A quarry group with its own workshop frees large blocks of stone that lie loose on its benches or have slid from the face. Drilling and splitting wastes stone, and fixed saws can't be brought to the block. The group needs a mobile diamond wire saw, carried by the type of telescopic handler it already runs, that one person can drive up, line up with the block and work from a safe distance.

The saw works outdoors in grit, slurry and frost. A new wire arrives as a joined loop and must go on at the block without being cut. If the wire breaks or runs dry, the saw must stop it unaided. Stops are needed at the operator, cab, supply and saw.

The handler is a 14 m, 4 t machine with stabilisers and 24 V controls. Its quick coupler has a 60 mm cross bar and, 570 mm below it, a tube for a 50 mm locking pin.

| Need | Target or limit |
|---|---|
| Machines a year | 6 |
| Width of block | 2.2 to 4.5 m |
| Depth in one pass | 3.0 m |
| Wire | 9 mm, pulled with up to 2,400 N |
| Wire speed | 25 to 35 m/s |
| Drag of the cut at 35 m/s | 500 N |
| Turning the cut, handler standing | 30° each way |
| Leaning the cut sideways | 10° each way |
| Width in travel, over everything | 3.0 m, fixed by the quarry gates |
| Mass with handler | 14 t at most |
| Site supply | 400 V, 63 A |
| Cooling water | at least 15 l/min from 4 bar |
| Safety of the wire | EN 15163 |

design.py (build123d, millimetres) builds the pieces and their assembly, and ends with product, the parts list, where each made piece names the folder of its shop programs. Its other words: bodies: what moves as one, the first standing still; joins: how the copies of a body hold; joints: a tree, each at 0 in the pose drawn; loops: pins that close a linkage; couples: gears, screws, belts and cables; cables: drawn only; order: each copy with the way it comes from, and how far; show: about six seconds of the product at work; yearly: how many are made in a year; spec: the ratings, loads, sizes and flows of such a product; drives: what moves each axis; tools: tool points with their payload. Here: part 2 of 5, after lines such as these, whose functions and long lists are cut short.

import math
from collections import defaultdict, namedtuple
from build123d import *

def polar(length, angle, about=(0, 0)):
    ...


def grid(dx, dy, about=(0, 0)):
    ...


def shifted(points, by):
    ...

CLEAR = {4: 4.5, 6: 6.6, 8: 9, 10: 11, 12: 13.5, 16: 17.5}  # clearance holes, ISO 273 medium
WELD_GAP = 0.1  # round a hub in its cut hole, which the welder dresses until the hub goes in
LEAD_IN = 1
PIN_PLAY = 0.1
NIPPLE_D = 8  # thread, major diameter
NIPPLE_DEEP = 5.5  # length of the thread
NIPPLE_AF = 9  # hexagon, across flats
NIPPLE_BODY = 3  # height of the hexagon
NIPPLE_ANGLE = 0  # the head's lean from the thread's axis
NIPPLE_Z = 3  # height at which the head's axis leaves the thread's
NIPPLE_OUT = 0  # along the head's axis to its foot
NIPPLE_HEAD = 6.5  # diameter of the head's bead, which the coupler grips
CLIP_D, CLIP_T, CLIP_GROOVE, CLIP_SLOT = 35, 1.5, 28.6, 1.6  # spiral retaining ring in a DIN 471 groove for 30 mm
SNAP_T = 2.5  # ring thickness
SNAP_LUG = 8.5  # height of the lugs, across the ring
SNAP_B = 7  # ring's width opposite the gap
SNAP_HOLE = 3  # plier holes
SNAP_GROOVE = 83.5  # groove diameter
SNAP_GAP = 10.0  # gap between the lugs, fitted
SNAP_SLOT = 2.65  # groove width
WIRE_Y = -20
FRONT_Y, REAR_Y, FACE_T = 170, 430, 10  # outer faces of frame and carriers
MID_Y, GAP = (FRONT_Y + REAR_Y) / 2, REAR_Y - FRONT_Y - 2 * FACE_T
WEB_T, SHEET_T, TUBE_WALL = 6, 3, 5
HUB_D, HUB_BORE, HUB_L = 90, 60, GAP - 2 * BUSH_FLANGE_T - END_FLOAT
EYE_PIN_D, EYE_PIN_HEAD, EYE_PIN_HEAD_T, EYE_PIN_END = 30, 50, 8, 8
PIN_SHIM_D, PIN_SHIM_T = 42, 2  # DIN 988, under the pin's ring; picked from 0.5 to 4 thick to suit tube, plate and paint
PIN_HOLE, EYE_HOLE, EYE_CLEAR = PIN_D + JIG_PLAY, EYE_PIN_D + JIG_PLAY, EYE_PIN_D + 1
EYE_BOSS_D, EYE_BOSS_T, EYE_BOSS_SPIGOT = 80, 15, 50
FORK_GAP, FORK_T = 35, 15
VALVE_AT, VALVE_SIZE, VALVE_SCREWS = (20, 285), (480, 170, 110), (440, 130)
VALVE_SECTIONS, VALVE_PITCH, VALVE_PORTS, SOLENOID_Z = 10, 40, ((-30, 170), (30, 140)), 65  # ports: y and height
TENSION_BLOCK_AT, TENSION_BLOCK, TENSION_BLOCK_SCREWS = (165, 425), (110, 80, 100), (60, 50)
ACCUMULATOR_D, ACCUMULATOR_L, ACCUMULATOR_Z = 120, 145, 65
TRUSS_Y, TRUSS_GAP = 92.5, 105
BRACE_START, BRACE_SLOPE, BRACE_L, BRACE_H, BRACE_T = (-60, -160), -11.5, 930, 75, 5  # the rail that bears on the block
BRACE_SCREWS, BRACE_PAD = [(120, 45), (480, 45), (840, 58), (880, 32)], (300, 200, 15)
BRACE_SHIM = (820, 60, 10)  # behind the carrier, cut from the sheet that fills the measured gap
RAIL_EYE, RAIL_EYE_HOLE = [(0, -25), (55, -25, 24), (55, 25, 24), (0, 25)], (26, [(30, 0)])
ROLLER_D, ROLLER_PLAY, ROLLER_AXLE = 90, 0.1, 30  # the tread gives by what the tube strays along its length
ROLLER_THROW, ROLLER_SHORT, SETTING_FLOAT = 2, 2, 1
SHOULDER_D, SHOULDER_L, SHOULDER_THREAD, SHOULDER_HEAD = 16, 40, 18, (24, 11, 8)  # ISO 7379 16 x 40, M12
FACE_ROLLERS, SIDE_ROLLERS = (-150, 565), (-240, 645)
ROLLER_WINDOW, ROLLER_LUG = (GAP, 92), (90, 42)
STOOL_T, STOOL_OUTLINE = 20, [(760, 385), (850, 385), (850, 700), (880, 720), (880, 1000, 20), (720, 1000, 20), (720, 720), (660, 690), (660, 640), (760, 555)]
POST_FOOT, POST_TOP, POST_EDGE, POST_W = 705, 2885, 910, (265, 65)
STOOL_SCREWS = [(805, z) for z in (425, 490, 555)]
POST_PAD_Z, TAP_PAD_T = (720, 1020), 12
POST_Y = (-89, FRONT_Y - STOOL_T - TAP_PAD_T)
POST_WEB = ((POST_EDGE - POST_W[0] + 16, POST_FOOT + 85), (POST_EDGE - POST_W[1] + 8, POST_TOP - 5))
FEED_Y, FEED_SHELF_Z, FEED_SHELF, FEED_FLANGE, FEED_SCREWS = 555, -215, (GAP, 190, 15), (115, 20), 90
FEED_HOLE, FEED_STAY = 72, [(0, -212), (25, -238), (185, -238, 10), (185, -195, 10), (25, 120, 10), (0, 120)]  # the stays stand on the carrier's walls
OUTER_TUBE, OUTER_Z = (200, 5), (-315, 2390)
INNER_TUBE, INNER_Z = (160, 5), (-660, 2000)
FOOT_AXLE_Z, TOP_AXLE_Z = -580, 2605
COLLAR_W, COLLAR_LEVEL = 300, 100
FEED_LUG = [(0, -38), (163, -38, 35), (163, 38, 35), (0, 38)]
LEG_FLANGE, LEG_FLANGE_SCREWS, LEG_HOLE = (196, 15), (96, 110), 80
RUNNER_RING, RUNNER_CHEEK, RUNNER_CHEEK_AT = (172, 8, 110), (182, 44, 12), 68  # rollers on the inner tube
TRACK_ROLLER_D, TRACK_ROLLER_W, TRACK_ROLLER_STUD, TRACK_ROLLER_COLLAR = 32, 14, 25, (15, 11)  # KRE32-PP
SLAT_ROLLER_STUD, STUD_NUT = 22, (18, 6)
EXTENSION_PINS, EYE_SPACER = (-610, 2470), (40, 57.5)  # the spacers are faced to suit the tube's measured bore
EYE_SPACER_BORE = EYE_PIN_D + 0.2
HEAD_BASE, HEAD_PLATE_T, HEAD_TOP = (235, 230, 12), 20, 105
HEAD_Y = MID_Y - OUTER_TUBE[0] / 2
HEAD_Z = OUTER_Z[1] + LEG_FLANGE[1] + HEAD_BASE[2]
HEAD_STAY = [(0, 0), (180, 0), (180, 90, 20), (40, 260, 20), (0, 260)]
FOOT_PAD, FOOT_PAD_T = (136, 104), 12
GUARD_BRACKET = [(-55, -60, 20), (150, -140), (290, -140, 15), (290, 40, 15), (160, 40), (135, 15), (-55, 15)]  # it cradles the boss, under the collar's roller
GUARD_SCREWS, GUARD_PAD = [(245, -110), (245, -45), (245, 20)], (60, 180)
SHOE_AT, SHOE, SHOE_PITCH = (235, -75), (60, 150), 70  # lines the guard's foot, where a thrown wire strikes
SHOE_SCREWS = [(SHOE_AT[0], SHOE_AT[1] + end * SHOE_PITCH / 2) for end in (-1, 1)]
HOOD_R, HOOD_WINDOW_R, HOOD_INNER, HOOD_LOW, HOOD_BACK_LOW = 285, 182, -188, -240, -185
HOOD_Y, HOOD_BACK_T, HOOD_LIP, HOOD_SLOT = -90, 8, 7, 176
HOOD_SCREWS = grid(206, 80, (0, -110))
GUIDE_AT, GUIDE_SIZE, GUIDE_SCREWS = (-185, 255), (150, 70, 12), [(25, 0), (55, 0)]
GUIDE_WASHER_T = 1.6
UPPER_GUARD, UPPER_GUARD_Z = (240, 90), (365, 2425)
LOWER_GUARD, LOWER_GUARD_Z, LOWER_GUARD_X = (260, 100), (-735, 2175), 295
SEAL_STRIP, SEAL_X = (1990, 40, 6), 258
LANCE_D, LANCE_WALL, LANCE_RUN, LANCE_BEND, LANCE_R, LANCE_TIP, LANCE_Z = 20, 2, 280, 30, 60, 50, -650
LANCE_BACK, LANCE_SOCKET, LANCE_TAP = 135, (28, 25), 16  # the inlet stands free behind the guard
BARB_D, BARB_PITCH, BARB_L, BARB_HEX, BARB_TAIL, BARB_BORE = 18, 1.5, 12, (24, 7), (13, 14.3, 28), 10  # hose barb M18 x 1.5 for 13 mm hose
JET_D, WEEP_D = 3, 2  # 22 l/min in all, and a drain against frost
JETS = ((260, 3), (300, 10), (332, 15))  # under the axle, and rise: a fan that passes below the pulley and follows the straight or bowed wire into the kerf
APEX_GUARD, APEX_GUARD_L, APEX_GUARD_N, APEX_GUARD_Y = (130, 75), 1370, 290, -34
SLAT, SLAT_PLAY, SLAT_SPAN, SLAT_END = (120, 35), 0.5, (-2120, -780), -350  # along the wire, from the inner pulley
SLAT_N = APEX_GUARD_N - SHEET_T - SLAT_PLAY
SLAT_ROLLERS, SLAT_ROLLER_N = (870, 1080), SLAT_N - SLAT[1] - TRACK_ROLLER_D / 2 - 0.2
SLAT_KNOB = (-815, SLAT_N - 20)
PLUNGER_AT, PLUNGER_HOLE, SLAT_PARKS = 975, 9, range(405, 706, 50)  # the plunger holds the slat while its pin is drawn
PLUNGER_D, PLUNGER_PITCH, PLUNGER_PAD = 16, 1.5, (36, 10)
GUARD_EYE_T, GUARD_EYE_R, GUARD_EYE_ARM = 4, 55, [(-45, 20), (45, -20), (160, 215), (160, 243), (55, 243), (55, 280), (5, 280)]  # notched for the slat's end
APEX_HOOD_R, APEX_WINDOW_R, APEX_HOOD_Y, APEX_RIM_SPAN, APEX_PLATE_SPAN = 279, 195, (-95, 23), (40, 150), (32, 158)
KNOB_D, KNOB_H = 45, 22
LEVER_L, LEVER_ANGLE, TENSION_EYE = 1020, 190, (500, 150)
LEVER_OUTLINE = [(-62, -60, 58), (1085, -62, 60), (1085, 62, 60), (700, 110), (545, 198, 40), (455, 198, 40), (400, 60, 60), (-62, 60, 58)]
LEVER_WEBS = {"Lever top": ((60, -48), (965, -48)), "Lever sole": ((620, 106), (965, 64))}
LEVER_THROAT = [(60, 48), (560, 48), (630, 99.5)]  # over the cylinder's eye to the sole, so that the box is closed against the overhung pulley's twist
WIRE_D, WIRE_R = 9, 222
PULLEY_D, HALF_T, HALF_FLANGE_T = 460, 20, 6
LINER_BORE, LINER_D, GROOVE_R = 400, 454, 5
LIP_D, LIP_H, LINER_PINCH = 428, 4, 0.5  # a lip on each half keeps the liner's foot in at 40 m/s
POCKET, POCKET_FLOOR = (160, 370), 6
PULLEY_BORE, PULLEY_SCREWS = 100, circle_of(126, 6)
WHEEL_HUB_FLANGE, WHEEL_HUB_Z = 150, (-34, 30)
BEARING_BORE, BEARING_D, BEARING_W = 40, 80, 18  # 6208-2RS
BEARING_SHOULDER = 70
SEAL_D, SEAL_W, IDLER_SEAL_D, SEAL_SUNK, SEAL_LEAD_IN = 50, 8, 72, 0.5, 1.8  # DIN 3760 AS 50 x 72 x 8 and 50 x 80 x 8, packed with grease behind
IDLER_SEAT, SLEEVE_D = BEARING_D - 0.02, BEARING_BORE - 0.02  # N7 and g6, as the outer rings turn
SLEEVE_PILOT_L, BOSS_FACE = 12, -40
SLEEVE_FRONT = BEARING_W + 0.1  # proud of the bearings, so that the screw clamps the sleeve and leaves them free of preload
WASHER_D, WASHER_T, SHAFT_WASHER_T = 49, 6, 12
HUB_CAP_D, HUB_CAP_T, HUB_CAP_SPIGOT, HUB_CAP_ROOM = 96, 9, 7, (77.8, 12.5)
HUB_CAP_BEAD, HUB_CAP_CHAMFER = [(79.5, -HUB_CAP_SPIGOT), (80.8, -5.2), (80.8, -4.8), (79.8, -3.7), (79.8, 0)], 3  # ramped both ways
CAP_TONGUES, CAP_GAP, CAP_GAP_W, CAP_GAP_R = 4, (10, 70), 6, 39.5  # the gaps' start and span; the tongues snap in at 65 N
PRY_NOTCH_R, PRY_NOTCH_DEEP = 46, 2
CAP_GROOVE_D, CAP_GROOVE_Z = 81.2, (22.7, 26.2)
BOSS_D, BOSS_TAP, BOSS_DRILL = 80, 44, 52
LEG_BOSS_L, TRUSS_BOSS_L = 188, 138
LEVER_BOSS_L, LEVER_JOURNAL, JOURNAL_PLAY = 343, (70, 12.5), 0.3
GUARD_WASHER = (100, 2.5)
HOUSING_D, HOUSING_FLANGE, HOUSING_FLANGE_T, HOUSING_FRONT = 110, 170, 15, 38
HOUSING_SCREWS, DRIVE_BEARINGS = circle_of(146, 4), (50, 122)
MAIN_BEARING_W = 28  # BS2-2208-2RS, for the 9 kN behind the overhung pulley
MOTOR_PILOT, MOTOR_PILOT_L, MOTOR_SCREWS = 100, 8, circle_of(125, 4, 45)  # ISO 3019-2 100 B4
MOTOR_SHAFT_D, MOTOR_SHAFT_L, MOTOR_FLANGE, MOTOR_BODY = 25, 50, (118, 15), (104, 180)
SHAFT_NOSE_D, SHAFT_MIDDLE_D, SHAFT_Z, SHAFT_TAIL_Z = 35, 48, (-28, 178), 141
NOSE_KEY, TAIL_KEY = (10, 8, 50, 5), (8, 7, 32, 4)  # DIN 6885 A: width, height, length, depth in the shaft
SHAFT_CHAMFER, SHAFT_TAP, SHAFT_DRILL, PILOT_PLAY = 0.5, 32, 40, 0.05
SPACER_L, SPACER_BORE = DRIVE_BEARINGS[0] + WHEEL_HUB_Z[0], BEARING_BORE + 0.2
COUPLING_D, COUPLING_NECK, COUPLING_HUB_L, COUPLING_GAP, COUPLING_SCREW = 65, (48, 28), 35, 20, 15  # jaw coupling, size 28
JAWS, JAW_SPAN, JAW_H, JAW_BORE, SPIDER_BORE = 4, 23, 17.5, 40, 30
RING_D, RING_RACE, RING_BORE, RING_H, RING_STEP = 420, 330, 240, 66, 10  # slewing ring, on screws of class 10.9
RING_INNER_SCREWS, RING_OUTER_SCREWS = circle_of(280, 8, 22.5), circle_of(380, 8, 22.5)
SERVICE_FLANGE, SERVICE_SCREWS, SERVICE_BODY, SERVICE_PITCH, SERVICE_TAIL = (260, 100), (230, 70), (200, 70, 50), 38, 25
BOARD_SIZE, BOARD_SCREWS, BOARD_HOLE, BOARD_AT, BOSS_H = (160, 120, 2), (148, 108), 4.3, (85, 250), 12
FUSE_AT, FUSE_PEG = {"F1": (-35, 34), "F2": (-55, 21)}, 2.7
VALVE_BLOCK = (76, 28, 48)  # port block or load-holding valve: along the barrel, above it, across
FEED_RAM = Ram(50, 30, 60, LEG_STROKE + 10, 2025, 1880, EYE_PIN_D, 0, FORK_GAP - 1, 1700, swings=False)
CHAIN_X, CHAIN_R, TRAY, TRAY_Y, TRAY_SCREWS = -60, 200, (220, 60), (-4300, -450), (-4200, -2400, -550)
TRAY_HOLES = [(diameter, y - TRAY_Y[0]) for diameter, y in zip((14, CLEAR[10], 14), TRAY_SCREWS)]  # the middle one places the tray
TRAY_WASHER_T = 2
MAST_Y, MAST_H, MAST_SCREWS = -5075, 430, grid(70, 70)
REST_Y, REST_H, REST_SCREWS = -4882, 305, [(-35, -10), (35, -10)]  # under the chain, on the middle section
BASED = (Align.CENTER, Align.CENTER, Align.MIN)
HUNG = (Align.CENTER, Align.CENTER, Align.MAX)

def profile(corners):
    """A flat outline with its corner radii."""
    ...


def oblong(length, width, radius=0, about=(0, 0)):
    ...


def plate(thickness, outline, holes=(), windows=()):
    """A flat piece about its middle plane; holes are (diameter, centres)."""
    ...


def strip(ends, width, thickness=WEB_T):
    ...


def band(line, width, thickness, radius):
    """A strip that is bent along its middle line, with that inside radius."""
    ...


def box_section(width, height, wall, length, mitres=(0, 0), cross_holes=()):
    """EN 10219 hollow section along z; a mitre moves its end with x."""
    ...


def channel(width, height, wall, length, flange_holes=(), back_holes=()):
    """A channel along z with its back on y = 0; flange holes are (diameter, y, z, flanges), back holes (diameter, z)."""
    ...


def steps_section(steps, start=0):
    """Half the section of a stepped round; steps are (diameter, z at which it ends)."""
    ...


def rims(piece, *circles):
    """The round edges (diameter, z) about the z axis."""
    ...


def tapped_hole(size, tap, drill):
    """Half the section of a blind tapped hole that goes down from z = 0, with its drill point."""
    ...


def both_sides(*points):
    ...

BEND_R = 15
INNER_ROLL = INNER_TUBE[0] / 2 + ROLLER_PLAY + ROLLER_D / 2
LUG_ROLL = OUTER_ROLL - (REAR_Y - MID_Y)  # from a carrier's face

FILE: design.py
def make_roller_lug():
    width, height = ROLLER_LUG
    return plate(FACE_T, [(-width / 2, 0), (width / 2, 0), (width / 2 - 15, height, 20), (15 - width / 2, height, 20)], [(SHOULDER_D, [(0, LUG_ROLL)])])


def make_feed_shelf():
    width, depth, thickness = FEED_SHELF
    near = REAR_Y - FEED_Y
    outline = [(-width / 2, near), (width / 2, near), (width / 2, near + depth, 15), (-width / 2, near + depth, 15)]
    return plate(thickness, outline, [(FEED_HOLE, [(0, 0)]), (CLEAR[10], grid(FEED_SCREWS, FEED_SCREWS))])


def make_feed_stay():
    """It bridges the roller's window, and is that roller's lug."""
    return plate(FACE_T, FEED_STAY, [(SHOULDER_D, [(LUG_ROLL, FACE_ROLLERS[0])])])


def make_post_stool():
    return plate(STOOL_T, STOOL_OUTLINE, [(CLEAR[10], STOOL_SCREWS)])


POST_OUTLINE = [(POST_EDGE - POST_W[0], POST_FOOT, 5), (POST_EDGE, POST_FOOT, 5), (POST_EDGE, POST_TOP, 5), (POST_EDGE - POST_W[1], POST_TOP, 5)]


def make_post_side():
    return plate(SHEET_T, POST_OUTLINE)


def make_post_web():
    return strip(POST_WEB, POST_Y[1] - POST_Y[0] - 2 * SHEET_T, SHEET_T)


def make_post_pad():
    """It reaches across to the post's web, which takes the bending."""
    taper, (low, high) = (POST_W[0] - POST_W[1]) / (POST_TOP - POST_FOOT), POST_PAD_Z
    web_side = [(POST_EDGE - POST_W[0] + 5 + taper * (z - POST_FOOT), z, 10) for z in (high, low)]
    return plate(TAP_PAD_T, [*web_side, (POST_EDGE - 15, low, 10), (POST_EDGE - 15, high, 10)])


BRACE_W = REAR_Y - FRONT_Y + BRACE_SHIM[2] + 2 * BRACE_T
BRACE_HOLES = [(CLEAR[10], up, along, (-1, 1)) for along, up in BRACE_SCREWS]


def make_brace_rail():
    return channel(BRACE_W, BRACE_H, BRACE_T, BRACE_L, BRACE_HOLES)


def make_brace_shim():
    length, height, thickness = BRACE_SHIM
    middle = ((BRACE_SCREWS[0][0] + BRACE_SCREWS[-1][0]) / 2, BRACE_H - height / 2)
    return plate(thickness, oblong(length, height, 5, middle), [(CLEAR[12], BRACE_SCREWS)])


def make_rail_eye():
    return plate(BRACE_T, RAIL_EYE, [RAIL_EYE_HOLE])


def make_brace_pad():
    return plate(BRACE_PAD[2], oblong(*BRACE_PAD[:2], 15))


# ======== Legs

def make_outer_tube():
    size, wall = OUTER_TUBE
    return box_section(size, size, wall, OUTER_Z[1] - OUTER_Z[0])


def make_inner_tube():
    size, wall = INNER_TUBE
    return box_section(size, size, wall, INNER_Z[1] - INNER_Z[0], cross_holes=[EXTENSION_PINS[0] - INNER_Z[0]])


def make_leg_flange():
    size, thickness = LEG_FLANGE
    return plate(thickness, oblong(size, size, 12), [(LEG_HOLE, [(0, 0)]), (12, grid(*LEG_FLANGE_SCREWS))])


def make_collar_ring():
    size, wall = OUTER_TUBE
    return plate(FACE_T, oblong(COLLAR_W, COLLAR_W, 10), windows=[oblong(size - 2 * wall + 1, size - 2 * wall + 1, wall)])


def make_collar_cheek():
    return plate(FACE_T, oblong(COLLAR_W - 10, COLLAR_LEVEL), [(SHOULDER_D, both_sides((INNER_ROLL, 0)))])


def make_feed_lug():
    return plate(FORK_T, FEED_LUG, [(EYE_HOLE, [(FEED_Y - REAR_Y, 0)])])


RUNNER_ROLL = OUTER_TUBE[0] / 2 - OUTER_TUBE[1] - ROLLER_PLAY - TRACK_ROLLER_D / 2


def make_runner_ring():
    size, thickness, hole = RUNNER_RING
    return plate(thickness, oblong(size, size, 10), [(hole, [(0, 0)])])


def make_runner_cheek():
    """Reamed after welding to suit the outer tube's measured bore; the rollers' eccentrics set the last half millimetre."""
    length, height, thickness = RUNNER_CHEEK
    return plate(thickness, oblong(length, height), [(TRACK_ROLLER_COLLAR[0], both_sides((RUNNER_ROLL, 0)))])


def make_eye_spacer():
    with BuildPart() as spacer:
        Cylinder(EYE_SPACER[0] / 2, EYE_SPACER[1], align=BASED)
        Hole(EYE_SPACER_BORE / 2)
    return spacer.part


def make_foot_pad():
    return plate(FOOT_PAD_T, oblong(*FOOT_PAD, 10))


def make_guard_bracket():
    return plate(FACE_T, GUARD_BRACKET, [(BOSS_D + WELD_GAP, [(0, 0)]), (CLEAR[10], GUARD_SCREWS)])


def make_head_base():
    length, width, thickness = HEAD_BASE
    return plate(thickness, oblong(length, width, 10), [(LEG_HOLE, [(0, 0)]), (CLEAR[12], grid(*LEG_FLANGE_SCREWS))])


def head_plate(*holes):
    half, low = HEAD_BASE[0] / 2, HEAD_Z - TOP_AXLE_Z
    return plate(HEAD_PLATE_T, [(-half, low), (half, low), (half, HEAD_TOP, 50), (-half, HEAD_TOP, 50)], [(CLEAR[8], HOOD_SCREWS), *holes])


def make_idler_plate():
    return head_plate((BOSS_D + WELD_GAP, [(0, 0)]))


def make_motor_plate():
    return head_plate((MOTOR_PILOT, [(0, 0)]), (10, MOTOR_SCREWS + HOUSING_SCREWS))


def make_head_stay():
    return plate(FACE_T, HEAD_STAY, [(EYE_HOLE, [(MID_Y - HEAD_Y - HEAD_PLATE_T, EXTENSION_PINS[1] - HEAD_Z)])])


# ======== Hoods and guards

def hood_outline(low):
    edge = HOOD_R + HOOD_LIP
    return [(edge, low), (edge, edge, edge), (HOOD_INNER, edge), (HOOD_INNER, low)]


HOOD_RIM_MID = HOOD_R + SHEET_T / 2
HOOD_RIM = [(HOOD_RIM_MID, HOOD_LOW), (HOOD_RIM_MID, HOOD_RIM_MID), (HOOD_INNER, HOOD_RIM_MID)]
HOOD_RIM_W = HEAD_Y - HOOD_BACK_T - HOOD_Y - SHEET_T


def make_hood_cover():
    with BuildPart() as cover:
        with BuildSketch():
            add(profile(hood_outline(HOOD_LOW)))
            with Locations((0, HOOD_LOW)):
                SlotCenterToCenter(-2 * HOOD_LOW, 2 * HOOD_WINDOW_R, rotation=90, mode=Mode.SUBTRACT)
            with Locations((0, HOOD_WINDOW_R / 2)):
                Rectangle(HOOD_R, 2 * HOOD_R, align=Align.MAX, mode=Mode.SUBTRACT)
        extrude(amount=SHEET_T / 2, both=True)
        with Locations(*[(GUIDE_AT[0] + x, GUIDE_AT[1] + z) for x, z in GUIDE_SCREWS]):
            Hole(CLEAR[8] / 2)
    return cover.part


def make_hood_back():
    with BuildPart() as back:
        with BuildSketch():
            add(profile(hood_outline(HOOD_BACK_LOW)))
            with Locations((0, HOOD_BACK_LOW)):
                SlotCenterToCenter(-2 * HOOD_BACK_LOW, HOOD_SLOT, rotation=90, mode=Mode.SUBTRACT)
        extrude(amount=HOOD_BACK_T / 2, both=True)
        with Locations(*HOOD_SCREWS):
            Hole(8 / 2)
    return back.part


def make_hood_rim():
    return band(HOOD_RIM, HOOD_RIM_W, SHEET_T, HOOD_R)


def make_post_guide():
    return plate(GUIDE_SIZE[2], oblong(*GUIDE_SIZE[:2], 10), [(CLEAR[8], GUIDE_SCREWS)])


def make_upper_guard():
    return channel(*UPPER_GUARD, SHEET_T, UPPER_GUARD_Z[1] - UPPER_GUARD_Z[0])


def lower_guard_holes(flange):
    """For the bracket in that flange, and for the wear shoe in the other."""
    return [(CLEAR[10], LOWER_GUARD_X - x, FOOT_AXLE_Z + z - LOWER_GUARD_Z[0], (side,)) for side, screws in ((flange, GUARD_SCREWS), (-flange, SHOE_SCREWS)) for x, z in screws]


def lower_guard(flange):
    return channel(*LOWER_GUARD, SHEET_T, LOWER_GUARD_Z[1] - LOWER_GUARD_Z[0], lower_guard_holes(flange))


def make_right_guard():
    return lower_guard(1)


def make_left_guard():
    return lower_guard(-1)


def make_guard_pad():
    return plate(TAP_PAD_T, oblong(*GUARD_PAD, 8, GUARD_SCREWS[1]), [(10, GUARD_SCREWS)])


def make_wear_shoe():
    return plate(TAP_PAD_T, oblong(*SHOE, 8, SHOE_AT), [(10, SHOE_SCREWS)])


def make_seal_strip():
    return plate(SEAL_STRIP[2], oblong(*SEAL_STRIP[:2]))


JET_AXES = [Plane((0, 0, FOOT_AXLE_Z - under - LANCE_Z), z_dir=(-math.cos(math.radians(rise)), 0, math.sin(math.radians(rise)))) for under, rise in JETS]
LANCE_INLET = (0, -LANCE_R - LANCE_BACK, LANCE_R)
LANCE_END = polar(LANCE_TIP, -90 - LANCE_BEND, polar(LANCE_R, -LANCE_BEND, (-LANCE_R, -LANCE_RUN)))


def make_water_lance():
    with BuildPart() as lance:
        with BuildLine(Plane.YZ) as inlet:
            back = Line(LANCE_INLET[1:], (-LANCE_R, LANCE_R))
            JernArc(back @ 1, back % 1, LANCE_R, -90)
        with BuildLine(Plane.XZ) as outlet:
            run = Line((0, 0), (0, -LANCE_RUN))
            bend = JernArc(run @ 1, run % 1, LANCE_R, -LANCE_BEND)
            Line(bend @ 1, bend @ 1 + (bend % 1) * LANCE_TIP)
        with BuildSketch(Plane(LANCE_INLET, z_dir=(0, 1, 0))):
            Circle(LANCE_D / 2)
            Circle(LANCE_D / 2 - LANCE_WALL, mode=Mode.SUBTRACT)
        sweep(path=Wire(inlet.line.edges() + outlet.line.edges()))
        with Locations(*JET_AXES):
            Cylinder(JET_D / 2, LANCE_D, align=BASED, mode=Mode.SUBTRACT)
    return lance.part


def make_lance_socket():
    diameter, length = LANCE_SOCKET
    with BuildPart() as socket:
        Cylinder(diameter / 2, length, align=HUNG)
        CounterBoreHole((BARB_D - BARB_PITCH) / 2, BARB_D / 2, LANCE_TAP)
        chamfer(rims(socket, (diameter, 0)), LEAD_IN)
    return socket.part


def make_lance_cap():
    with BuildPart() as cap:
        Cylinder(LANCE_D / 2, LANCE_WALL)
        Hole(WEEP_D / 2)
    return cap.part


APEX_GUARD_HOLES = [(CLEAR[12], APEX_GUARD_N - SLAT_ROLLER_N, along, (-1, 1)) for along in SLAT_ROLLERS]
APEX_GUARD_HOLES += [(PLUNGER_HOLE, APEX_GUARD_N - SLAT_KNOB[1], PLUNGER_AT, (-1, 1))]
SLAT_HOLES = [(CLEAR[12], SLAT_N - SLAT_KNOB[1], SLAT_KNOB[0] - SLAT_SPAN[0], (-1, 1))]
SLAT_HOLES += [(PLUNGER_HOLE, SLAT_N - SLAT_KNOB[1], along, (-1, 1)) for along in SLAT_PARKS]


def make_apex_guard():
    return channel(*APEX_GUARD, SHEET_T, APEX_GUARD_L, APEX_GUARD_HOLES)


def make_plunger_pad():
    size, thickness = PLUNGER_PAD
    return plate(thickness, oblong(2 * size, size, 5), [(PLUNGER_D, [(0, 0)])])


def make_guard_eye():
    with BuildPart() as eye:
        with BuildSketch():
            Circle(GUARD_EYE_R)
            add(profile(GUARD_EYE_ARM))
        extrude(amount=GUARD_EYE_T / 2, both=True)
        Hole(LEVER_JOURNAL[0] / 2)
    return eye.part


def make_guard_washer():
    with BuildPart() as washer:
        Cylinder(GUARD_WASHER[0] / 2, GUARD_WASHER[1])
        Hole(LEVER_JOURNAL[0] / 2)
    return washer.part


def make_slat():
    return channel(*SLAT, SHEET_T, SLAT_SPAN[1] - SLAT_SPAN[0], SLAT_HOLES)


def make_slat_tongue():
    return plate(SHEET_T, oblong(SLAT_END - SLAT_SPAN[1], SLAT[0]))


def make_slat_arm():
    root, low, eye = SLAT_KNOB[0] - 35, SLAT_N - SLAT[1], 2 * WIRE_R
    outline = [(root, low), (SLAT_SPAN[1], low), (SLAT_SPAN[1] + 40, SLAT_N - 12), (SLAT_END + 20, SLAT_N - 12, 60), (-20, eye - 45), (45, eye - 30, 25),
               (25, eye + 50, 25), (-45, eye + 25), (SLAT_END, SLAT_N + 14, 60), (root, SLAT_N + 14)]
    return plate(WEB_T, outline, [(EYE_HOLE, [(0, eye)]), (CLEAR[12], [SLAT_KNOB])])


def apex_sector(inner):
    """The flat sides of the apex hood."""
    first, last = APEX_PLATE_SPAN
    with BuildSketch() as sector:
        Circle(APEX_HOOD_R + 2 * SHEET_T)
        Polygon((0, 0), *[polar(2 * APEX_HOOD_R, a) for a in (first, 90, last)], align=None, mode=Mode.INTERSECT)
        Circle(abs(inner), mode=Mode.SUBTRACT if inner > 0 else Mode.ADD)
    return sector.sketch


def make_apex_cover():
    with BuildPart() as cover:
        extrude(apex_sector(APEX_WINDOW_R), amount=SHEET_T / 2, both=True)
    return cover.part


def make_apex_back():
    with BuildPart() as back:
        extrude(apex_sector(-GUARD_EYE_R), amount=SHEET_T / 2, both=True)
        Hole((BEARING_BORE + WELD_GAP) / 2)
    return back.part


APEX_RIM_MID = APEX_HOOD_R + SHEET_T / 2
APEX_RIM = [polar(10, APEX_RIM_SPAN[0] - 90, polar(APEX_RIM_MID, APEX_RIM_SPAN[0])),
            polar(APEX_RIM_MID / math.cos(math.radians(APEX_RIM_SPAN[1] - APEX_RIM_SPAN[0]) / 2), sum(APEX_RIM_SPAN) / 2),
            polar(10, APEX_RIM_SPAN[1] + 90, polar(APEX_RIM_MID, APEX_RIM_SPAN[1]))]
APEX_RIM_W = APEX_HOOD_Y[1] - APEX_HOOD_Y[0] - 2 * SHEET_T


def make_apex_rim():
    return band(APEX_RIM, APEX_RIM_W, SHEET_T, APEX_HOOD_R)


# ======== Tension lever

def make_lever_plate():
    return plate(WEB_T, LEVER_OUTLINE, [(HUB_D + WELD_GAP, [(0, 0)]), (BOSS_D + WELD_GAP, [(LEVER_L, 0)]), (EYE_BOSS_SPIGOT + WELD_GAP, [TENSION_EYE])])


def make_lever_top():
    return strip(LEVER_WEBS["Lever top"], TRUSS_GAP)


def make_lever_throat():
    return band(LEVER_THROAT, TRUSS_GAP, WEB_T, BEND_R)


def make_lever_sole():
    return strip(LEVER_WEBS["Lever sole"], TRUSS_GAP)


# ======== Pulleys

def make_pulley_half():
    with BuildPart() as half:
        revolve(steps_section([(LINER_BORE, HALF_T - HALF_FLANGE_T), (PULLEY_D, HALF_T)]), Axis.Z)
        with BuildSketch(Plane.XY.offset(HALF_T - HALF_FLANGE_T)):
            Circle(PULLEY_D / 2)
            Circle(LIP_D / 2, mode=Mode.SUBTRACT)
        extrude(amount=-LIP_H)
        with BuildSketch():
            Circle(POCKET[1] / 2)
            Circle(POCKET[0] / 2, mode=Mode.SUBTRACT)
        extrude(amount=HALF_T - POCKET_FLOOR, mode=Mode.SUBTRACT)
        Hole(PULLEY_BORE / 2)
        with Locations(*PULLEY_SCREWS):
            Hole(CLEAR[10] / 2)
    return half.part


def make_pulley_liner():
    """Its foot is drawn as bought, wider than the halves leave it."""
    foot, neck = HALF_T - HALF_FLANGE_T + LINER_PINCH, HALF_T - HALF_FLANGE_T - LIP_H
    side = [(LINER_BORE / 2, foot), (LIP_D / 2, foot), (LIP_D / 2, neck), (LINER_D / 2, neck)]
    with BuildPart() as liner:
        with BuildSketch(Plane.XZ):
            Polygon(*[(r, -z) for r, z in side], *side[::-1], align=None)
            with Locations((WIRE_R + 0.5 + GROOVE_R, 0)):
                SlotCenterToCenter(2 * GROOVE_R, 2 * GROOVE_R, mode=Mode.SUBTRACT)
        revolve(axis=Axis.Z)
    return liner.part


WHEEL_HUB_STEPS = [(WHEEL_HUB_FLANGE, -HALF_T), (PULLEY_BORE - PIN_PLAY, WHEEL_HUB_Z[1])]


def make_idler_hub():
    back, front = WHEEL_HUB_Z
    bore = [(IDLER_SEAL_D, back + SEAL_SUNK + SEAL_W), (BEARING_SHOULDER, -BEARING_W), (IDLER_SEAT, BEARING_W), (SNAP_GROOVE, BEARING_W + SNAP_SLOT),
            (IDLER_SEAT, CAP_GROOVE_Z[0]), (CAP_GROOVE_D, CAP_GROOVE_Z[1]), (IDLER_SEAT, front)]
    with BuildPart() as hub:
        revolve(steps_section(WHEEL_HUB_STEPS, back), Axis.Z)
        revolve(steps_section(bore, back), Axis.Z, mode=Mode.SUBTRACT)
        chamfer(rims(hub, (PULLEY_BORE - PIN_PLAY, front), (IDLER_SEAT, front), (WHEEL_HUB_FLANGE, back), (IDLER_SEAL_D, back)), LEAD_IN)
        with Locations(*PULLEY_SCREWS):
            Hole(10 / 2)
    return hub.part


def make_drive_hub():
    back, front = WHEEL_HUB_Z
    width, height, _, sunk = NOSE_KEY
    with BuildPart() as hub:
        revolve(steps_section(WHEEL_HUB_STEPS, back), Axis.Z)
        Hole(SHAFT_NOSE_D / 2)
        chamfer(rims(hub, (PULLEY_BORE - PIN_PLAY, front), (WHEEL_HUB_FLANGE, back), (SHAFT_NOSE_D, back)), LEAD_IN)
        Box(SHAFT_NOSE_D / 2 + height - sunk + 0.3, width, 3 * front, align=(Align.MIN, Align.CENTER, Align.CENTER), mode=Mode.SUBTRACT)
        with Locations(*PULLEY_SCREWS):
            Hole(10 / 2)
    return hub.part


SEAT_D = BEARING_BORE + 0.01  # k6
PILOT_D = BEARING_BORE - 0.04


def make_axle_sleeve():
    back, front = BOSS_FACE - SLEEVE_PILOT_L, SLEEVE_FRONT
    with BuildPart() as sleeve:
        revolve(steps_section([(PILOT_D, BOSS_FACE), (SEAL_D, -BEARING_W), (SLEEVE_D, front)], back), Axis.Z)
        Hole(CLEAR[16] / 2)
        chamfer(rims(sleeve, (PILOT_D, back), (SLEEVE_D, front)), LEAD_IN)
        chamfer(rims(sleeve, (SEAL_D, -BEARING_W)), SEAL_LEAD_IN)
    return sleeve.part


def end_washer(thickness):
    with BuildPart() as washer:
        Cylinder(WASHER_D / 2, thickness, align=BASED)
        Hole(CLEAR[16] / 2)
        chamfer(rims(washer, (WASHER_D, thickness)), LEAD_IN)
    return washer.part


def make_axle_washer():
    return end_washer(WASHER_T)


def make_shaft_washer():
    return end_washer(SHAFT_WASHER_T)


def make_hub_cap():
    """Four thin tongues snap into the hub; a screwdriver in the notch prises it off."""
    room, floor = HUB_CAP_ROOM[0], HUB_CAP_ROOM[1] - HUB_CAP_SPIGOT
    section = [(0, floor), (room, floor), (room, -HUB_CAP_SPIGOT), *HUB_CAP_BEAD, (HUB_CAP_D, 0), (HUB_CAP_D, HUB_CAP_T), (0, HUB_CAP_T)]
    with BuildPart() as cap:
        revolve(Plane.XZ * profile([(d / 2, z) for d, z in section]), Axis.Z)
        chamfer(rims(cap, (HUB_CAP_D, 0)), LEAD_IN)
        chamfer(rims(cap, (HUB_CAP_D, HUB_CAP_T)), HUB_CAP_CHAMFER)
        with BuildSketch():
            with BuildLine(mode=Mode.PRIVATE):
                gap = CenterArc((0, 0), CAP_GAP_R, *CAP_GAP)
            with PolarLocations(0, CAP_TONGUES):
                SlotArc(gap, CAP_GAP_W)
        extrude(amount=HUB_CAP_SPIGOT, dir=(0, 0, -1), mode=Mode.SUBTRACT)
        with BuildSketch():
            with Locations((PRY_NOTCH_R + CAP_GAP_W / 2, 0)):
                SlotCenterToCenter(CAP_GAP_W, CAP_GAP_W)
        extrude(amount=PRY_NOTCH_DEEP, mode=Mode.SUBTRACT)
    return cap.part


def axle_boss(steps, length):
    """The welded boss that takes a pulley's sleeve and its M16 screw; its face is z = 0."""
    with BuildPart() as boss:
        revolve(steps_section(steps, -length), Axis.Z)
        Cylinder(BEARING_BORE / 2, SLEEVE_PILOT_L + 1, align=HUNG, mode=Mode.SUBTRACT)
        revolve(tapped_hole(16, BOSS_TAP, BOSS_DRILL), Axis.Z, mode=Mode.SUBTRACT)
        chamfer(rims(boss, (steps[-1][0], 0), (BEARING_BORE, 0)), LEAD_IN)
    return boss.part


def make_leg_boss():
    return axle_boss([(BOSS_D, 0)], LEG_BOSS_L)


def make_truss_boss():
    return axle_boss([(BOSS_D, 0)], TRUSS_BOSS_L)


def make_lever_boss():
    return axle_boss([(BOSS_D, -LEVER_JOURNAL[1]), (LEVER_JOURNAL[0] - JOURNAL_PLAY, 0)], LEVER_BOSS_L)


# ======== Wire drive

HOUSING_FACE = HEAD_Y - WIRE_Y
HOUSING_END = HOUSING_FACE + MOTOR_PILOT_L
NOSE_KEY_Z, TAIL_KEY_Z = 2, SHAFT_TAIL_Z + 18


def make_drive_housing():
    front, rear = DRIVE_BEARINGS[0], DRIVE_BEARINGS[1] + BEARING_W
    pilot = MOTOR_PILOT - PILOT_PLAY
    bore = [(BEARING_D, front - SNAP_SLOT), (SNAP_GROOVE, front), (BEARING_D, front + MAIN_BEARING_W), (BEARING_SHOULDER, rear - BEARING_W - 1), (BEARING_D, HOUSING_END)]
    with BuildPart() as housing:
        revolve(steps_section([(HOUSING_D, HOUSING_FACE - HOUSING_FLANGE_T), (HOUSING_FLANGE, HOUSING_FACE), (pilot, HOUSING_END)], HOUSING_FRONT), Axis.Z)
        revolve(steps_section(bore, HOUSING_FRONT), Axis.Z, mode=Mode.SUBTRACT)
        chamfer(rims(housing, (HOUSING_D, HOUSING_FRONT), (BEARING_D, HOUSING_FRONT), (pilot, HOUSING_END), (BEARING_D, HOUSING_END)), LEAD_IN)
        with Locations(*HOUSING_SCREWS):
            Hole(CLEAR[10] / 2)
    return housing.part


def key_seat(key, shaft_d, z):
    """The sketch of a key's seat, on its floor."""
    width, _, length, sunk = key
    with BuildSketch(Plane.YZ.offset(shaft_d / 2 - sunk)) as seat:
        with Locations((0, z)):
            SlotOverall(length, width, rotation=90)
    return seat.sketch


NOSE_D, TAIL_D = SHAFT_NOSE_D - PILOT_PLAY, MOTOR_SHAFT_D - PILOT_PLAY
NOSE_END = 1 - WHEEL_HUB_Z[0]  # short of the hub, which bears on the spacer

def make_drive_shaft():
    front, end = SHAFT_Z
    steps = [(NOSE_D, NOSE_END), (SEAT_D, DRIVE_BEARINGS[0] + MAIN_BEARING_W), (SHAFT_MIDDLE_D, DRIVE_BEARINGS[1]), (SEAT_D, SHAFT_TAIL_Z), (TAIL_D, end)]
    with BuildPart() as shaft:
        revolve(steps_section(steps, front), Axis.Z)
        chamfer(rims(shaft, (NOSE_D, front), (TAIL_D, end), (SEAT_D, NOSE_END), (SEAT_D, SHAFT_TAIL_Z)), SHAFT_CHAMFER)
        revolve(Pos(0, 0, front) * Rot(180, 0, 0) * tapped_hole(16, SHAFT_TAP, SHAFT_DRILL), Axis.Z, mode=Mode.SUBTRACT)
        extrude(key_seat(NOSE_KEY, SHAFT_NOSE_D, NOSE_KEY_Z), amount=NOSE_KEY[1], mode=Mode.SUBTRACT)
        extrude(key_seat(TAIL_KEY, MOTOR_SHAFT_D, TAIL_KEY_Z), amount=TAIL_KEY[1], mode=Mode.SUBTRACT)
    return shaft.part


def make_shaft_spacer():
    with BuildPart() as spacer:
        Cylinder(SEAL_D / 2, SPACER_L, align=BASED)
        Hole(SPACER_BORE / 2)
        chamfer(rims(spacer, (SEAL_D, SPACER_L)), SEAL_LEAD_IN)
    return spacer.part


# ======== Fittings on the boom, and the board

def make_chain_tray():
    return channel(*TRAY, SHEET_T, TRAY_Y[1] - TRAY_Y[0], back_holes=TRAY_HOLES)


MAST = [(-70, WEB_T / 2), (110, WEB_T / 2), (110, MAST_H), (270, MAST_H)]
REST = [(-45, WEB_T / 2), (45, WEB_T / 2), (45, REST_H), (140, REST_H)]


def chain_bracket(line, screws):
    with BuildPart() as bracket:
        add(band(line, TRAY[0], WEB_T, BEND_R))
        with Locations(*[Location((y, 0, x), (90, 0, 0)) for x, y in screws]):
            Hole(CLEAR[10] / 2, 2 * WEB_T)
    return bracket.part


def make_chain_mast():
    return chain_bracket(MAST, MAST_SCREWS)


def make_chain_rest():
    return chain_bracket(REST, REST_SCREWS)


def make_stop_board():
    """The bare board; its fuses, relays and headers come with its layout. Its lamp is for service, with the lid off."""
    length, width, thickness = BOARD_SIZE
    with BuildPart() as board:
        with BuildSketch():
            Rectangle(length, width)
            with Locations(*grid(*BOARD_SCREWS)):
                Circle(BOARD_HOLE / 2, mode=Mode.SUBTRACT)
            with Locations(*FUSE_AT.values()):
                Circle(FUSE_PEG / 2, mode=Mode.SUBTRACT)
        extrude(amount=thickness)
    return board.part


# ======== Bought standard parts

HEADS = {"ISO4762": {4: (7, 4, 3), 6: (10, 6, 5), 8: (13, 8, 6), 10: (16, 10, 8), 12: (18, 12, 10), 16: (24, 16, 14)},  # across, high, key
         "ISO7380": {10: (17.5, 5.5, 6)}, "ISO10642": {12: (26.88, 7.44, 8)}, "ISO4017": {16: (24, 10, 0)}}
SCREWS = {"Cap screw": ("ISO10642", 12, 30), "Screw M4x10": ("ISO4762", 4, 10), "Screw M6x16": ("ISO4762", 6, 16), "Screw M8x25": ("ISO4762", 8, 25),
          "Screw M8x30": ("ISO4762", 8, 30), "Screw M10x20": ("ISO4762", 10, 20), "Screw M10x25": ("ISO4762", 10, 25), "Screw M10x30": ("ISO4762", 10, 30),
          "Screw M12x25": ("ISO4762", 12, 25),
          "Screw M16x50": ("ISO4762", 16, 50), "Rail screw": ("ISO7380", 10, 16), "Pulley screw": ("ISO7380", 10, 50),
          "Axle screw": ("ISO4017", 16, 100), "Shaft screw": ("ISO4017", 16, 40)}


def make_screw(name):
    standard, size, length = SCREWS[name]
    across, high, key = HEADS[standard][size]
    with BuildPart() as screw:
        Cylinder(size / 2, length, align=HUNG)
        chamfer(rims(screw, (size, -length)), 0.6)
        if standard == "ISO4762":
            Cylinder(across / 2, high, align=BASED)
        elif standard == "ISO10642":
            Cone(size / 2, across / 2, high, align=HUNG)
        elif standard == "ISO7380":
            revolve(Plane.XZ * profile([(0, 0), (across / 2, 0), (across / 2, high, 0.85 * high), (0, high)]), Axis.Z)
        else:
            with BuildSketch():
                RegularPolygon(across / 2, 6, major_radius=False)
            extrude(amount=high)
        if key:
            with BuildSketch(Plane.XY.offset(0 if standard == "ISO10642" else high)):
                RegularPolygon(key / 2, 6, major_radius=False)
            extrude(amount=-0.55 * high, mode=Mode.SUBTRACT)
    return screw.part


def hexagon_nut(size, flats, height):
    with BuildPart() as nut:
        with BuildSketch():
            RegularPolygon(flats / 2, 6, major_radius=False)
        extrude(amount=height)
        Hole(size / 2)
    return nut.part


def make_nut():
    return hexagon_nut(8, 13, 6.8)  # ISO 4032 M8


def make_stud_nut():
    return hexagon_nut(12, *STUD_NUT)  # ISO 4035 M12 x 1.5


def flat_washer(bore, outside, thickness):
    with BuildPart() as washer:
        Cylinder(outside / 2, thickness, align=BASED)
        Hole(bore / 2)
    return washer.part


def make_washer():
    return flat_washer(8.4, 16, GUIDE_WASHER_T)  # ISO 7089 M8


def make_tray_washer():
    return flat_washer(10.5, 20, TRAY_WASHER_T)  # ISO 7089 M10


def make_pin_shim():
    return flat_washer(EYE_PIN_D + 0.1, PIN_SHIM_D, PIN_SHIM_T)


def make_shoulder_screw():
    across, high, key = SHOULDER_HEAD
    with BuildPart() as screw:
        revolve(steps_section([(12, -SHOULDER_L), (SHOULDER_D - 0.04, 0), (across, high)], -SHOULDER_L - SHOULDER_THREAD), Axis.Z)  # f9
        chamfer(rims(screw, (12, -SHOULDER_L - SHOULDER_THREAD), (across, high)), 0.6)
        with BuildSketch(Plane.XY.offset(high)):
            RegularPolygon(key / 2, 6, major_radius=False)
        extrude(amount=-0.55 * high, mode=Mode.SUBTRACT)
    return screw.part


def shaft_seal(outside):
    """Its dust lip and air side are at z = 0."""
    shaft, seat = SEAL_D / 2, outside / 2
    case = [(seat - 0.8, 0), (seat, 0.8), (seat, SEAL_W - 0.8), (seat - 0.8, SEAL_W), (seat - 3, SEAL_W), (seat - 3, 2.2)]
    lips = [(2.6, 2.2), (2.6, 7.6), (1.8, 7.6), (0, 5.8), (1.6, 2), (0, 0.8), (0, 0.3), (1.8, 0)]
    with BuildPart() as seal:
        revolve(Plane.XZ * profile(case + shifted(lips, (shaft, 0))), Axis.Z)
    return seal.part


def make_idler_seal():
    return shaft_seal(IDLER_SEAL_D)


def make_drive_seal():
    return shaft_seal(BEARING_D)


def make_hose_barb():
    (flats, high), (hose, crest, length) = BARB_HEX, BARB_TAIL
    with BuildPart() as barb:
        revolve(steps_section([(BARB_D, -BARB_PITCH), (BARB_D - 2, 0), (hose, high + length)], -BARB_L), Axis.Z)
        with BuildSketch():
            RegularPolygon(flats / 2, 6, major_radius=False)
        extrude(amount=high)
        with Locations(*[(0, 0, high + k * length / 6) for k in range(1, 6)]):
            Cone(crest / 2, hose / 2 - 0.1, length / 6, align=BASED)
        Hole(BARB_BORE / 2)
    return barb.part


def make_index_plunger():
    """At rest, with its pin drawn back; body and plunger are one piece"""
    with BuildPart() as plunger:
        revolve(steps_section([(PLUNGER_D, 0), (17, 22), (31, 35)], -PLUNGER_PAD[1]), Axis.Z)
        fillet(rims(plunger, (31, 35)), 5)
        with BuildSketch():
            RegularPolygon(19 / 2, 6, major_radius=False)
        extrude(amount=8)
    return plunger.part


def jaws(count):
    """The section of a coupling's jaws; those of both halves together are twice as many."""
    with BuildSketch() as section:
        with PolarLocations(0, count, 90 / JAWS):
            Polygon((0, 0), polar(COUPLING_D, -JAW_SPAN / 2), polar(COUPLING_D, JAW_SPAN / 2), align=None)
        Circle(JAW_BORE / 2, mode=Mode.SUBTRACT)
        Circle(COUPLING_D / 2, mode=Mode.INTERSECT)
    return section.sketch


def make_coupling():
    """One half; its spider takes up what motor and spindle stand out of line."""
    width, height, _, sunk = TAIL_KEY
    with BuildPart() as coupling:
        revolve(steps_section([COUPLING_NECK, (COUPLING_D, COUPLING_HUB_L)]), Axis.Z)
        extrude(Plane.XY.offset(COUPLING_HUB_L) * jaws(JAWS), amount=JAW_H)
        Hole(MOTOR_SHAFT_D / 2)
        chamfer(rims(coupling, (MOTOR_SHAFT_D, 0)), LEAD_IN)
        Box(MOTOR_SHAFT_D / 2 + height - sunk + 0.3, width, COUPLING_HUB_L, align=(Align.MIN, Align.CENTER, Align.MIN), mode=Mode.SUBTRACT)
        with Locations(Location((-COUPLING_D / 2, 0, COUPLING_SCREW), (0, 90, 0))):
            Hole(8 / 2, COUPLING_D / 2)
    return coupling.part


def make_coupling_spider():
    with BuildPart() as spider:
        Cylinder(COUPLING_D / 2 - 0.5, COUPLING_GAP, align=BASED)
        Hole(SPIDER_BORE / 2)
        extrude(jaws(2 * JAWS), amount=COUPLING_GAP, mode=Mode.SUBTRACT)
    return spider.part


def make_knob():
    with BuildPart() as knob:
        Cylinder(KNOB_D / 2, KNOB_H, align=BASED)
        fillet(rims(knob, (KNOB_D, KNOB_H)), 4)
        with PolarLocations(KNOB_D / 2 + 4, 7):
            Hole(6)
        Cylinder(12 / 2, KNOB_H - 1.5, align=BASED, mode=Mode.SUBTRACT)
    return knob.part


def make_grease_nipple():
    lean = math.radians(NIPPLE_ANGLE)
    along = (math.sin(lean), 0, math.cos(lean))
    with BuildPart() as nipple:
        Cylinder(NIPPLE_D / 2, NIPPLE_DEEP, align=(Align.CENTER, Align.CENTER, Align.MAX))
        chamfer(nipple.edges().group_by(Axis.Z)[0], 0.6)
        with BuildSketch():
            RegularPolygon(NIPPLE_AF / 2, 6, major_radius=False, rotation=30)  # a flat faces +x
        extrude(amount=NIPPLE_BODY)
        with BuildSketch(Plane(origin=(0, 0, NIPPLE_Z), x_dir=(along[2], 0, -along[0]), z_dir=(0, -1, 0))):  # half the head
            f = NIPPLE_OUT
            Polygon((0, 0), (3, 0), (3, f), (2.45, f + 1.4), (2.45, f + 2.8), (NIPPLE_HEAD / 2, f + 3.8), (NIPPLE_HEAD / 2, f + 4.9), (1.6, f + 7.5), (0, f + 7.5), align=None)
        revolve(axis=Axis((0, 0, NIPPLE_Z), along))
        with Locations(Plane(origin=(0, 0, NIPPLE_Z), x_dir=(along[2], 0, -along[0]), z_dir=along).offset(NIPPLE_OUT + 7.5)):
            Cylinder(1, 1, mode=Mode.SUBTRACT)
            with Locations((0, 0, -0.9)):
                Sphere(0.9)  # the ball that closes it
        with Locations((0, 0, -NIPPLE_DEEP)):
            Cylinder(1.25, NIPPLE_DEEP + NIPPLE_Z, align=(Align.CENTER, Align.CENTER, Align.MIN), mode=Mode.SUBTRACT)
    return nipple.part


def make_retaining_ring():
    with BuildPart() as ring:  # two flat turns
        Cylinder(CLIP_D / 2, CLIP_T, align=BASED)
        Hole(CLIP_GROOVE / 2)
    return ring.part


def make_bore_circlip():
    outer = SNAP_GROOVE / 2  # it presses on the groove's floor
    reach, across = outer - SNAP_LUG + SNAP_HOLE, SNAP_GAP / 2 + SNAP_HOLE  # a plier hole from the middle of the ring, and of the gap
    turn = math.asin(across / reach)
    with BuildPart() as ring:
        with BuildSketch() as flat:
            Circle(outer + SNAP_B)
            with Locations((0, -0.2 * SNAP_B)):
                Circle(outer - 0.8 * SNAP_B, mode=Mode.SUBTRACT)  # off centre: the ring thins towards its lugs
            with Locations(Location((0, 0, 0), (0, 0, math.degrees(turn)))):
                with Locations((-SNAP_GAP / 4, -outer)):
                    Rectangle(2 * SNAP_HOLE + SNAP_GAP / 2, 2 * SNAP_LUG)
            mirror(about=Plane.YZ)
            Circle(outer, mode=Mode.INTERSECT)
            Rectangle(SNAP_GAP, 2 * outer, align=(Align.CENTER, Align.MAX), mode=Mode.SUBTRACT)
            fillet(flat.vertices(), 0.2 * SNAP_B)
            with Locations(*[(side * across, -reach * math.cos(turn)) for side in (-1, 1)]):
                Circle(SNAP_HOLE / 2, mode=Mode.SUBTRACT)  # for the pliers
        extrude(amount=SNAP_T)
    return ring.part


SET_SCREW_L = 12


def make_set_screw():
    with BuildPart() as screw:  # ISO 4026 M8
        Cylinder(8 / 2, SET_SCREW_L, align=HUNG)
        chamfer(rims(screw, (8, -SET_SCREW_L)), 0.6)
        with BuildSketch():
            RegularPolygon(4 / 2, 6, major_radius=False)
        extrude(amount=-4.7, mode=Mode.SUBTRACT)
    return screw.part


BEARING_RACE = 53  # where the inner ring meets the seals


def outer_ring(width):
    with BuildPart() as ring:
        Cylinder(BEARING_D / 2, width)
        Hole((BEARING_RACE + 0.1) / 2)
        Torus(BEARING_RACE / 2, 4.05, mode=Mode.SUBTRACT)
        chamfer(rims(ring, (BEARING_D, width / 2), (BEARING_D, -width / 2)), 1)
    return ring.part


def inner_ring(width):
    with BuildPart() as ring:
        Cylinder(BEARING_RACE / 2, width)
        Torus(BEARING_RACE / 2, 4)
        Hole(BEARING_BORE / 2)
        chamfer(rims(ring, (BEARING_BORE, width / 2), (BEARING_BORE, -width / 2)), 1)
    return ring.part


def make_bearing_outer():
    return outer_ring(BEARING_W)


def make_bearing_inner():
    return inner_ring(BEARING_W)


def make_main_bearing_outer():
    return outer_ring(MAIN_BEARING_W)


def make_main_bearing_inner():
    return inner_ring(MAIN_BEARING_W)


def parallel_key(key):
    width, height, length, _ = key
    with BuildPart() as piece:
        with BuildSketch():
            SlotOverall(length, width)
        extrude(amount=height)
    return piece.part


def make_nose_key():
    return parallel_key(NOSE_KEY)


def make_tail_key():
    return parallel_key(TAIL_KEY)


# ======== Bought units of the head

ROLLER_FACE, ROLLER_TAP = GAP - 8, 22
ROLLER_SEATS = {1: GAP / 2 + FACE_T + SETTING_FLOAT, -1: GAP / 2 + FACE_T}  # of the setting screw's head, and of the clamping screw's
ROLLER_FLOORS = {1: ROLLER_SEATS[1] - SHOULDER_L, -1: ROLLER_SEATS[-1] - SHOULDER_L - 1}  # only the setting screw's shoulder goes home


def make_roller_axle():
    with BuildPart() as axle:
        revolve(steps_section([(ROLLER_AXLE, GAP / 2 - ROLLER_SHORT)], -GAP / 2), Axis.Z)
        chamfer(axle.edges().filter_by(GeomType.CIRCLE), LEAD_IN)
        Cylinder(ROLLER_AXLE / 2 + 6, ROLLER_FACE - 40)
        for end, floor in ROLLER_FLOORS.items():
            with Locations(Plane((ROLLER_THROW, 0, end * floor), z_dir=(0, 0, end))):
                Cylinder(SHOULDER_D / 2, SHOULDER_L, align=BASED, mode=Mode.SUBTRACT)
                Cylinder(12 / 2, ROLLER_TAP, align=HUNG, mode=Mode.SUBTRACT)
    return axle.part


def make_roller_shell():
    with BuildPart() as shell:
        Cylinder(ROLLER_D / 2, ROLLER_FACE)
        chamfer(shell.edges().filter_by(GeomType.CIRCLE), 2)
        Hole(ROLLER_AXLE / 2 + 0.05)
        Cylinder(ROLLER_D / 2 - 6, ROLLER_FACE - 39.8, mode=Mode.SUBTRACT)
    return shell.part


def stud_roller(stud, length):
    """Its ring turns on the stud; both are drawn as one piece"""
    with BuildPart() as roller:
        revolve(steps_section([*stud, (21, 0.6), (TRACK_ROLLER_D, TRACK_ROLLER_W)], -length), Axis.Z)
        with BuildSketch(Plane.XY.offset(TRACK_ROLLER_W)):
            RegularPolygon(3, 6, major_radius=False)
        extrude(amount=-6, mode=Mode.SUBTRACT)
    return roller.part


def make_track_roller():
    collar, collar_l = TRACK_ROLLER_COLLAR
    return stud_roller([(12, -collar_l), (collar - 0.02, 0)], TRACK_ROLLER_STUD)  # its collar is 0.5 eccentric


def make_slat_roller():
    return stud_roller([(12, 0)], SLAT_ROLLER_STUD)


ALONG_X = Rot(0, 90, 0)


def ram_neck(ram):
    """From the pin to the round part, which stays outside a narrow fork."""
    return ram.pin + (22 if ram.rod > ram.eye_w + 5 else 12)


def eye_nipple(ram):
    """The grease nipple of an eye's bearing."""
    with BuildPart() as nipple:
        revolve(Rot(90, 0, 0) * steps_section([(NIPPLE_AF, ram.pin + NIPPLE_BODY), (NIPPLE_HEAD, ram.pin + 10)], ram.pin - 2), Axis.Y)
    return nipple.part


def ram_barrel(ram):
    """The base pin lies along z at the origin, the rod points to +x and the valve block to +y."""
    neck = ram_neck(ram)
    with BuildPart() as barrel:
        revolve(ALONG_X * steps_section([(ram.tube, ram.body)], neck), Axis.X)
        chamfer(barrel.edges().filter_by(GeomType.CIRCLE), 3)
        if ram.valve is not None:
            length, height, width = VALVE_BLOCK
            with Locations((ram.valve, ram.tube / 2 + height, 0)):
                Box(length, height + 10, width, align=(Align.CENTER, Align.MAX, Align.CENTER))
        revolve(ALONG_X * steps_section([(ram.bore, ram.body - 50), (ram.rod + 0.1, ram.body)], neck + 20), Axis.X, mode=Mode.SUBTRACT)
        if ram.base_w:
            Cylinder(ram.pin, ram.base_w)
            if ram.swings:
                add(eye_nipple(ram))
            Box(neck, 1.5 * ram.pin, min(ram.base_w, ram.rod), align=(Align.MIN, Align.CENTER, Align.CENTER))
            Hole(ram.pin / 2 + 0.05)
    return barrel.part


def ram_rod(ram):
    """Drawn closed, in the barrel's coordinates."""
    start, nipple = ram_neck(ram) + 20, eye_nipple(ram)
    piston = min(ram.body - 50 - ram.stroke - start, 45)
    with BuildPart() as rod:
        revolve(ALONG_X * steps_section([(ram.bore - 0.1, start + piston), (ram.rod, ram.closed - (ram_neck(ram) if ram.eye_w else 0))], start), Axis.X)
        if ram.eye_w:
            with Locations((ram.closed, 0, 0)):
                Cylinder(ram.pin, ram.eye_w)
                if ram.swings:
                    add(nipple)
                Box(ram_neck(ram), ram.rod, min(ram.eye_w, ram.rod), align=(Align.MAX, Align.CENTER, Align.CENTER))
                Hole(ram.pin / 2 + 0.05)
    return rod.part


FEED_FLANGE_X = FEED_RAM.body - FEED_FLANGE[1]


def make_feed_barrel():
    size, thickness = FEED_FLANGE
    with BuildPart() as barrel:
        add(ram_barrel(FEED_RAM))
        with BuildSketch(Plane.YZ.offset(FEED_FLANGE_X)):
            RectangleRounded(size, size, 10)
            Circle(FEED_RAM.bore / 2, mode=Mode.SUBTRACT)
            with Locations(*grid(FEED_SCREWS, FEED_SCREWS)):
                Circle(10 / 2, mode=Mode.SUBTRACT)
        extrude(amount=thickness)
    return barrel.part


MOTOR_Z = HOUSING_FACE + HEAD_PLATE_T  # the motor's face, behind the wire


def make_motor_body():
    (flange, flange_t), (size, length) = MOTOR_FLANGE, MOTOR_BODY
    with BuildPart() as motor:
        extrude(profile(oblong(flange, flange, 12)), amount=flange_t)
        revolve(steps_section([(MOTOR_PILOT - PILOT_PLAY, 0), (size, length - 50)], -MOTOR_PILOT_L), Axis.Z)
        extrude(Plane.XY.offset(length - 50) * profile(oblong(size, size - 40, 12)), amount=50)  # port block
        with Locations(*[(x, 0, length) for x in (-26, 26)]):
            Cylinder(16, 8, align=BASED)  # G 3/4
        revolve(steps_section([(MOTOR_SHAFT_D + 0.1, 20), (70.1, 110.2)], -MOTOR_PILOT_L), Axis.Z, mode=Mode.SUBTRACT)
        with Locations(*[(x, y, flange_t) for x, y in MOTOR_SCREWS]):
            Hole(CLEAR[10] / 2, flange_t)
    return motor.part


def make_motor_shaft():
    width, height, length, sunk = TAIL_KEY
    with BuildPart() as shaft:
        revolve(steps_section([(MOTOR_SHAFT_D, 20.1), (70, 110.1)], -MOTOR_SHAFT_L), Axis.Z)
        extrude(key_seat(TAIL_KEY, MOTOR_SHAFT_D, length / 2 + 7 - MOTOR_SHAFT_L), amount=height)
    return shaft.part


def make_slewing_outer():
    with BuildPart() as ring:
        revolve(steps_section([(RING_D, RING_H)], RING_STEP), Axis.Z)
        Hole(RING_RACE / 2 + 0.1)
        with Locations((0, 0, RING_H / 2)):
            Torus(RING_RACE / 2, 10.1, mode=Mode.SUBTRACT)
        with Locations(*[(x, y, RING_H) for x, y in RING_OUTER_SCREWS]):
            Hole(16 / 2, 38)
    return ring.part


RING_SCREW_SEAT = 29  # 21 mm of each screw go into the yoke


def make_slewing_inner():
    with BuildPart() as ring:
        Cylinder(RING_RACE / 2, RING_H - RING_STEP, align=BASED)
        with Locations((0, 0, RING_H / 2)):
            Torus(RING_RACE / 2, 10)
        Hole(RING_BORE / 2)
        with Locations(*[(x, y, RING_H - RING_STEP) for x, y in RING_INNER_SCREWS]):
            CounterBoreHole(CLEAR[16] / 2, 13, RING_H - RING_STEP - RING_SCREW_SEAT)
    return ring.part


PORT_D, PLUG_H = 26, 35


def make_valve_bank():
    length, depth, height = VALVE_SIZE
    with BuildPart() as bank:
        Box(length, depth, FACE_T, align=BASED)
        with GridLocations(VALVE_PITCH, 1, VALVE_SECTIONS, 1):
            Box(VALVE_PITCH - 3, depth - 60, height, align=BASED)
            for y, top in VALVE_PORTS:
                with Locations((0, y, 0)):
                    Cylinder(PORT_D / 2, top, align=BASED)  # work ports with their elbows
            with Locations(Location((0, 0, SOLENOID_Z), (90, 0, 0))):
                Cylinder(17, depth)  # solenoids
        with Locations(*grid(*VALVE_SCREWS)):
            Hole(CLEAR[10] / 2)
    return bank.part


def make_tension_block():
    """Its reducing and relieving valve sets the tension cylinder's pressure, its accumulator lets the lever give, and its sensor reads the wire's pull."""
    _, depth, height = TENSION_BLOCK
    with BuildPart() as unit_:
        revolve(Pos(0, depth / 2, ACCUMULATOR_Z) * Rot(-90, 0, 0) * steps_section([(ACCUMULATOR_D, ACCUMULATOR_L)], 20), Axis((0, 0, ACCUMULATOR_Z), (0, 1, 0)))
        fillet(unit_.edges().filter_by(GeomType.CIRCLE), ACCUMULATOR_D / 3)
        with Locations(Location((0, depth / 2, ACCUMULATOR_Z), (90, 0, 0))):
            Cylinder(18, 50)
        Box(*TENSION_BLOCK, align=BASED)
        for x, diameter in ((-25, 22), (20, 36)):  # sensor and solenoid
            with Locations((x, 0, height)):
                Cylinder(diameter / 2, PLUG_H, align=BASED)
        with Locations(*grid(*TENSION_BLOCK_SCREWS)):
            Cylinder(8 / 2, 18, align=BASED, mode=Mode.SUBTRACT)
    return unit_.part


def service_half(floor):
    """The body of either half of the multi-coupling."""
    with BuildPart() as half:
        extrude(Plane.XY.offset(floor) * profile(oblong(*SERVICE_BODY[:2], 12)), amount=SERVICE_BODY[2])
    return half.part


def make_service_socket():
    with BuildPart() as socket:
        extrude(profile(oblong(*SERVICE_FLANGE, 10)), amount=FACE_T)
        add(service_half(FACE_T))
        with GridLocations(SERVICE_PITCH, 1, 5, 1):
            Cylinder(PORT_D / 2, SERVICE_TAIL, align=HUNG)
        with Locations(*grid(*SERVICE_SCREWS)):
            Hole(CLEAR[10] / 2)
    return socket.part


def make_service_plug():
    length, width, height = SERVICE_BODY
    with BuildPart() as plug_:
        add(service_half(FACE_T + height))
        with Locations((0, 0, FACE_T + 2 * height)):
            with GridLocations(SERVICE_PITCH, 1, 5, 1):
                Cylinder(PORT_D / 2, SERVICE_TAIL, align=BASED)
        with Locations((length / 2, width / 2, FACE_T + 1.5 * height)):
            Box(12, width + 30, 20)  # locking lever
    return plug_.part
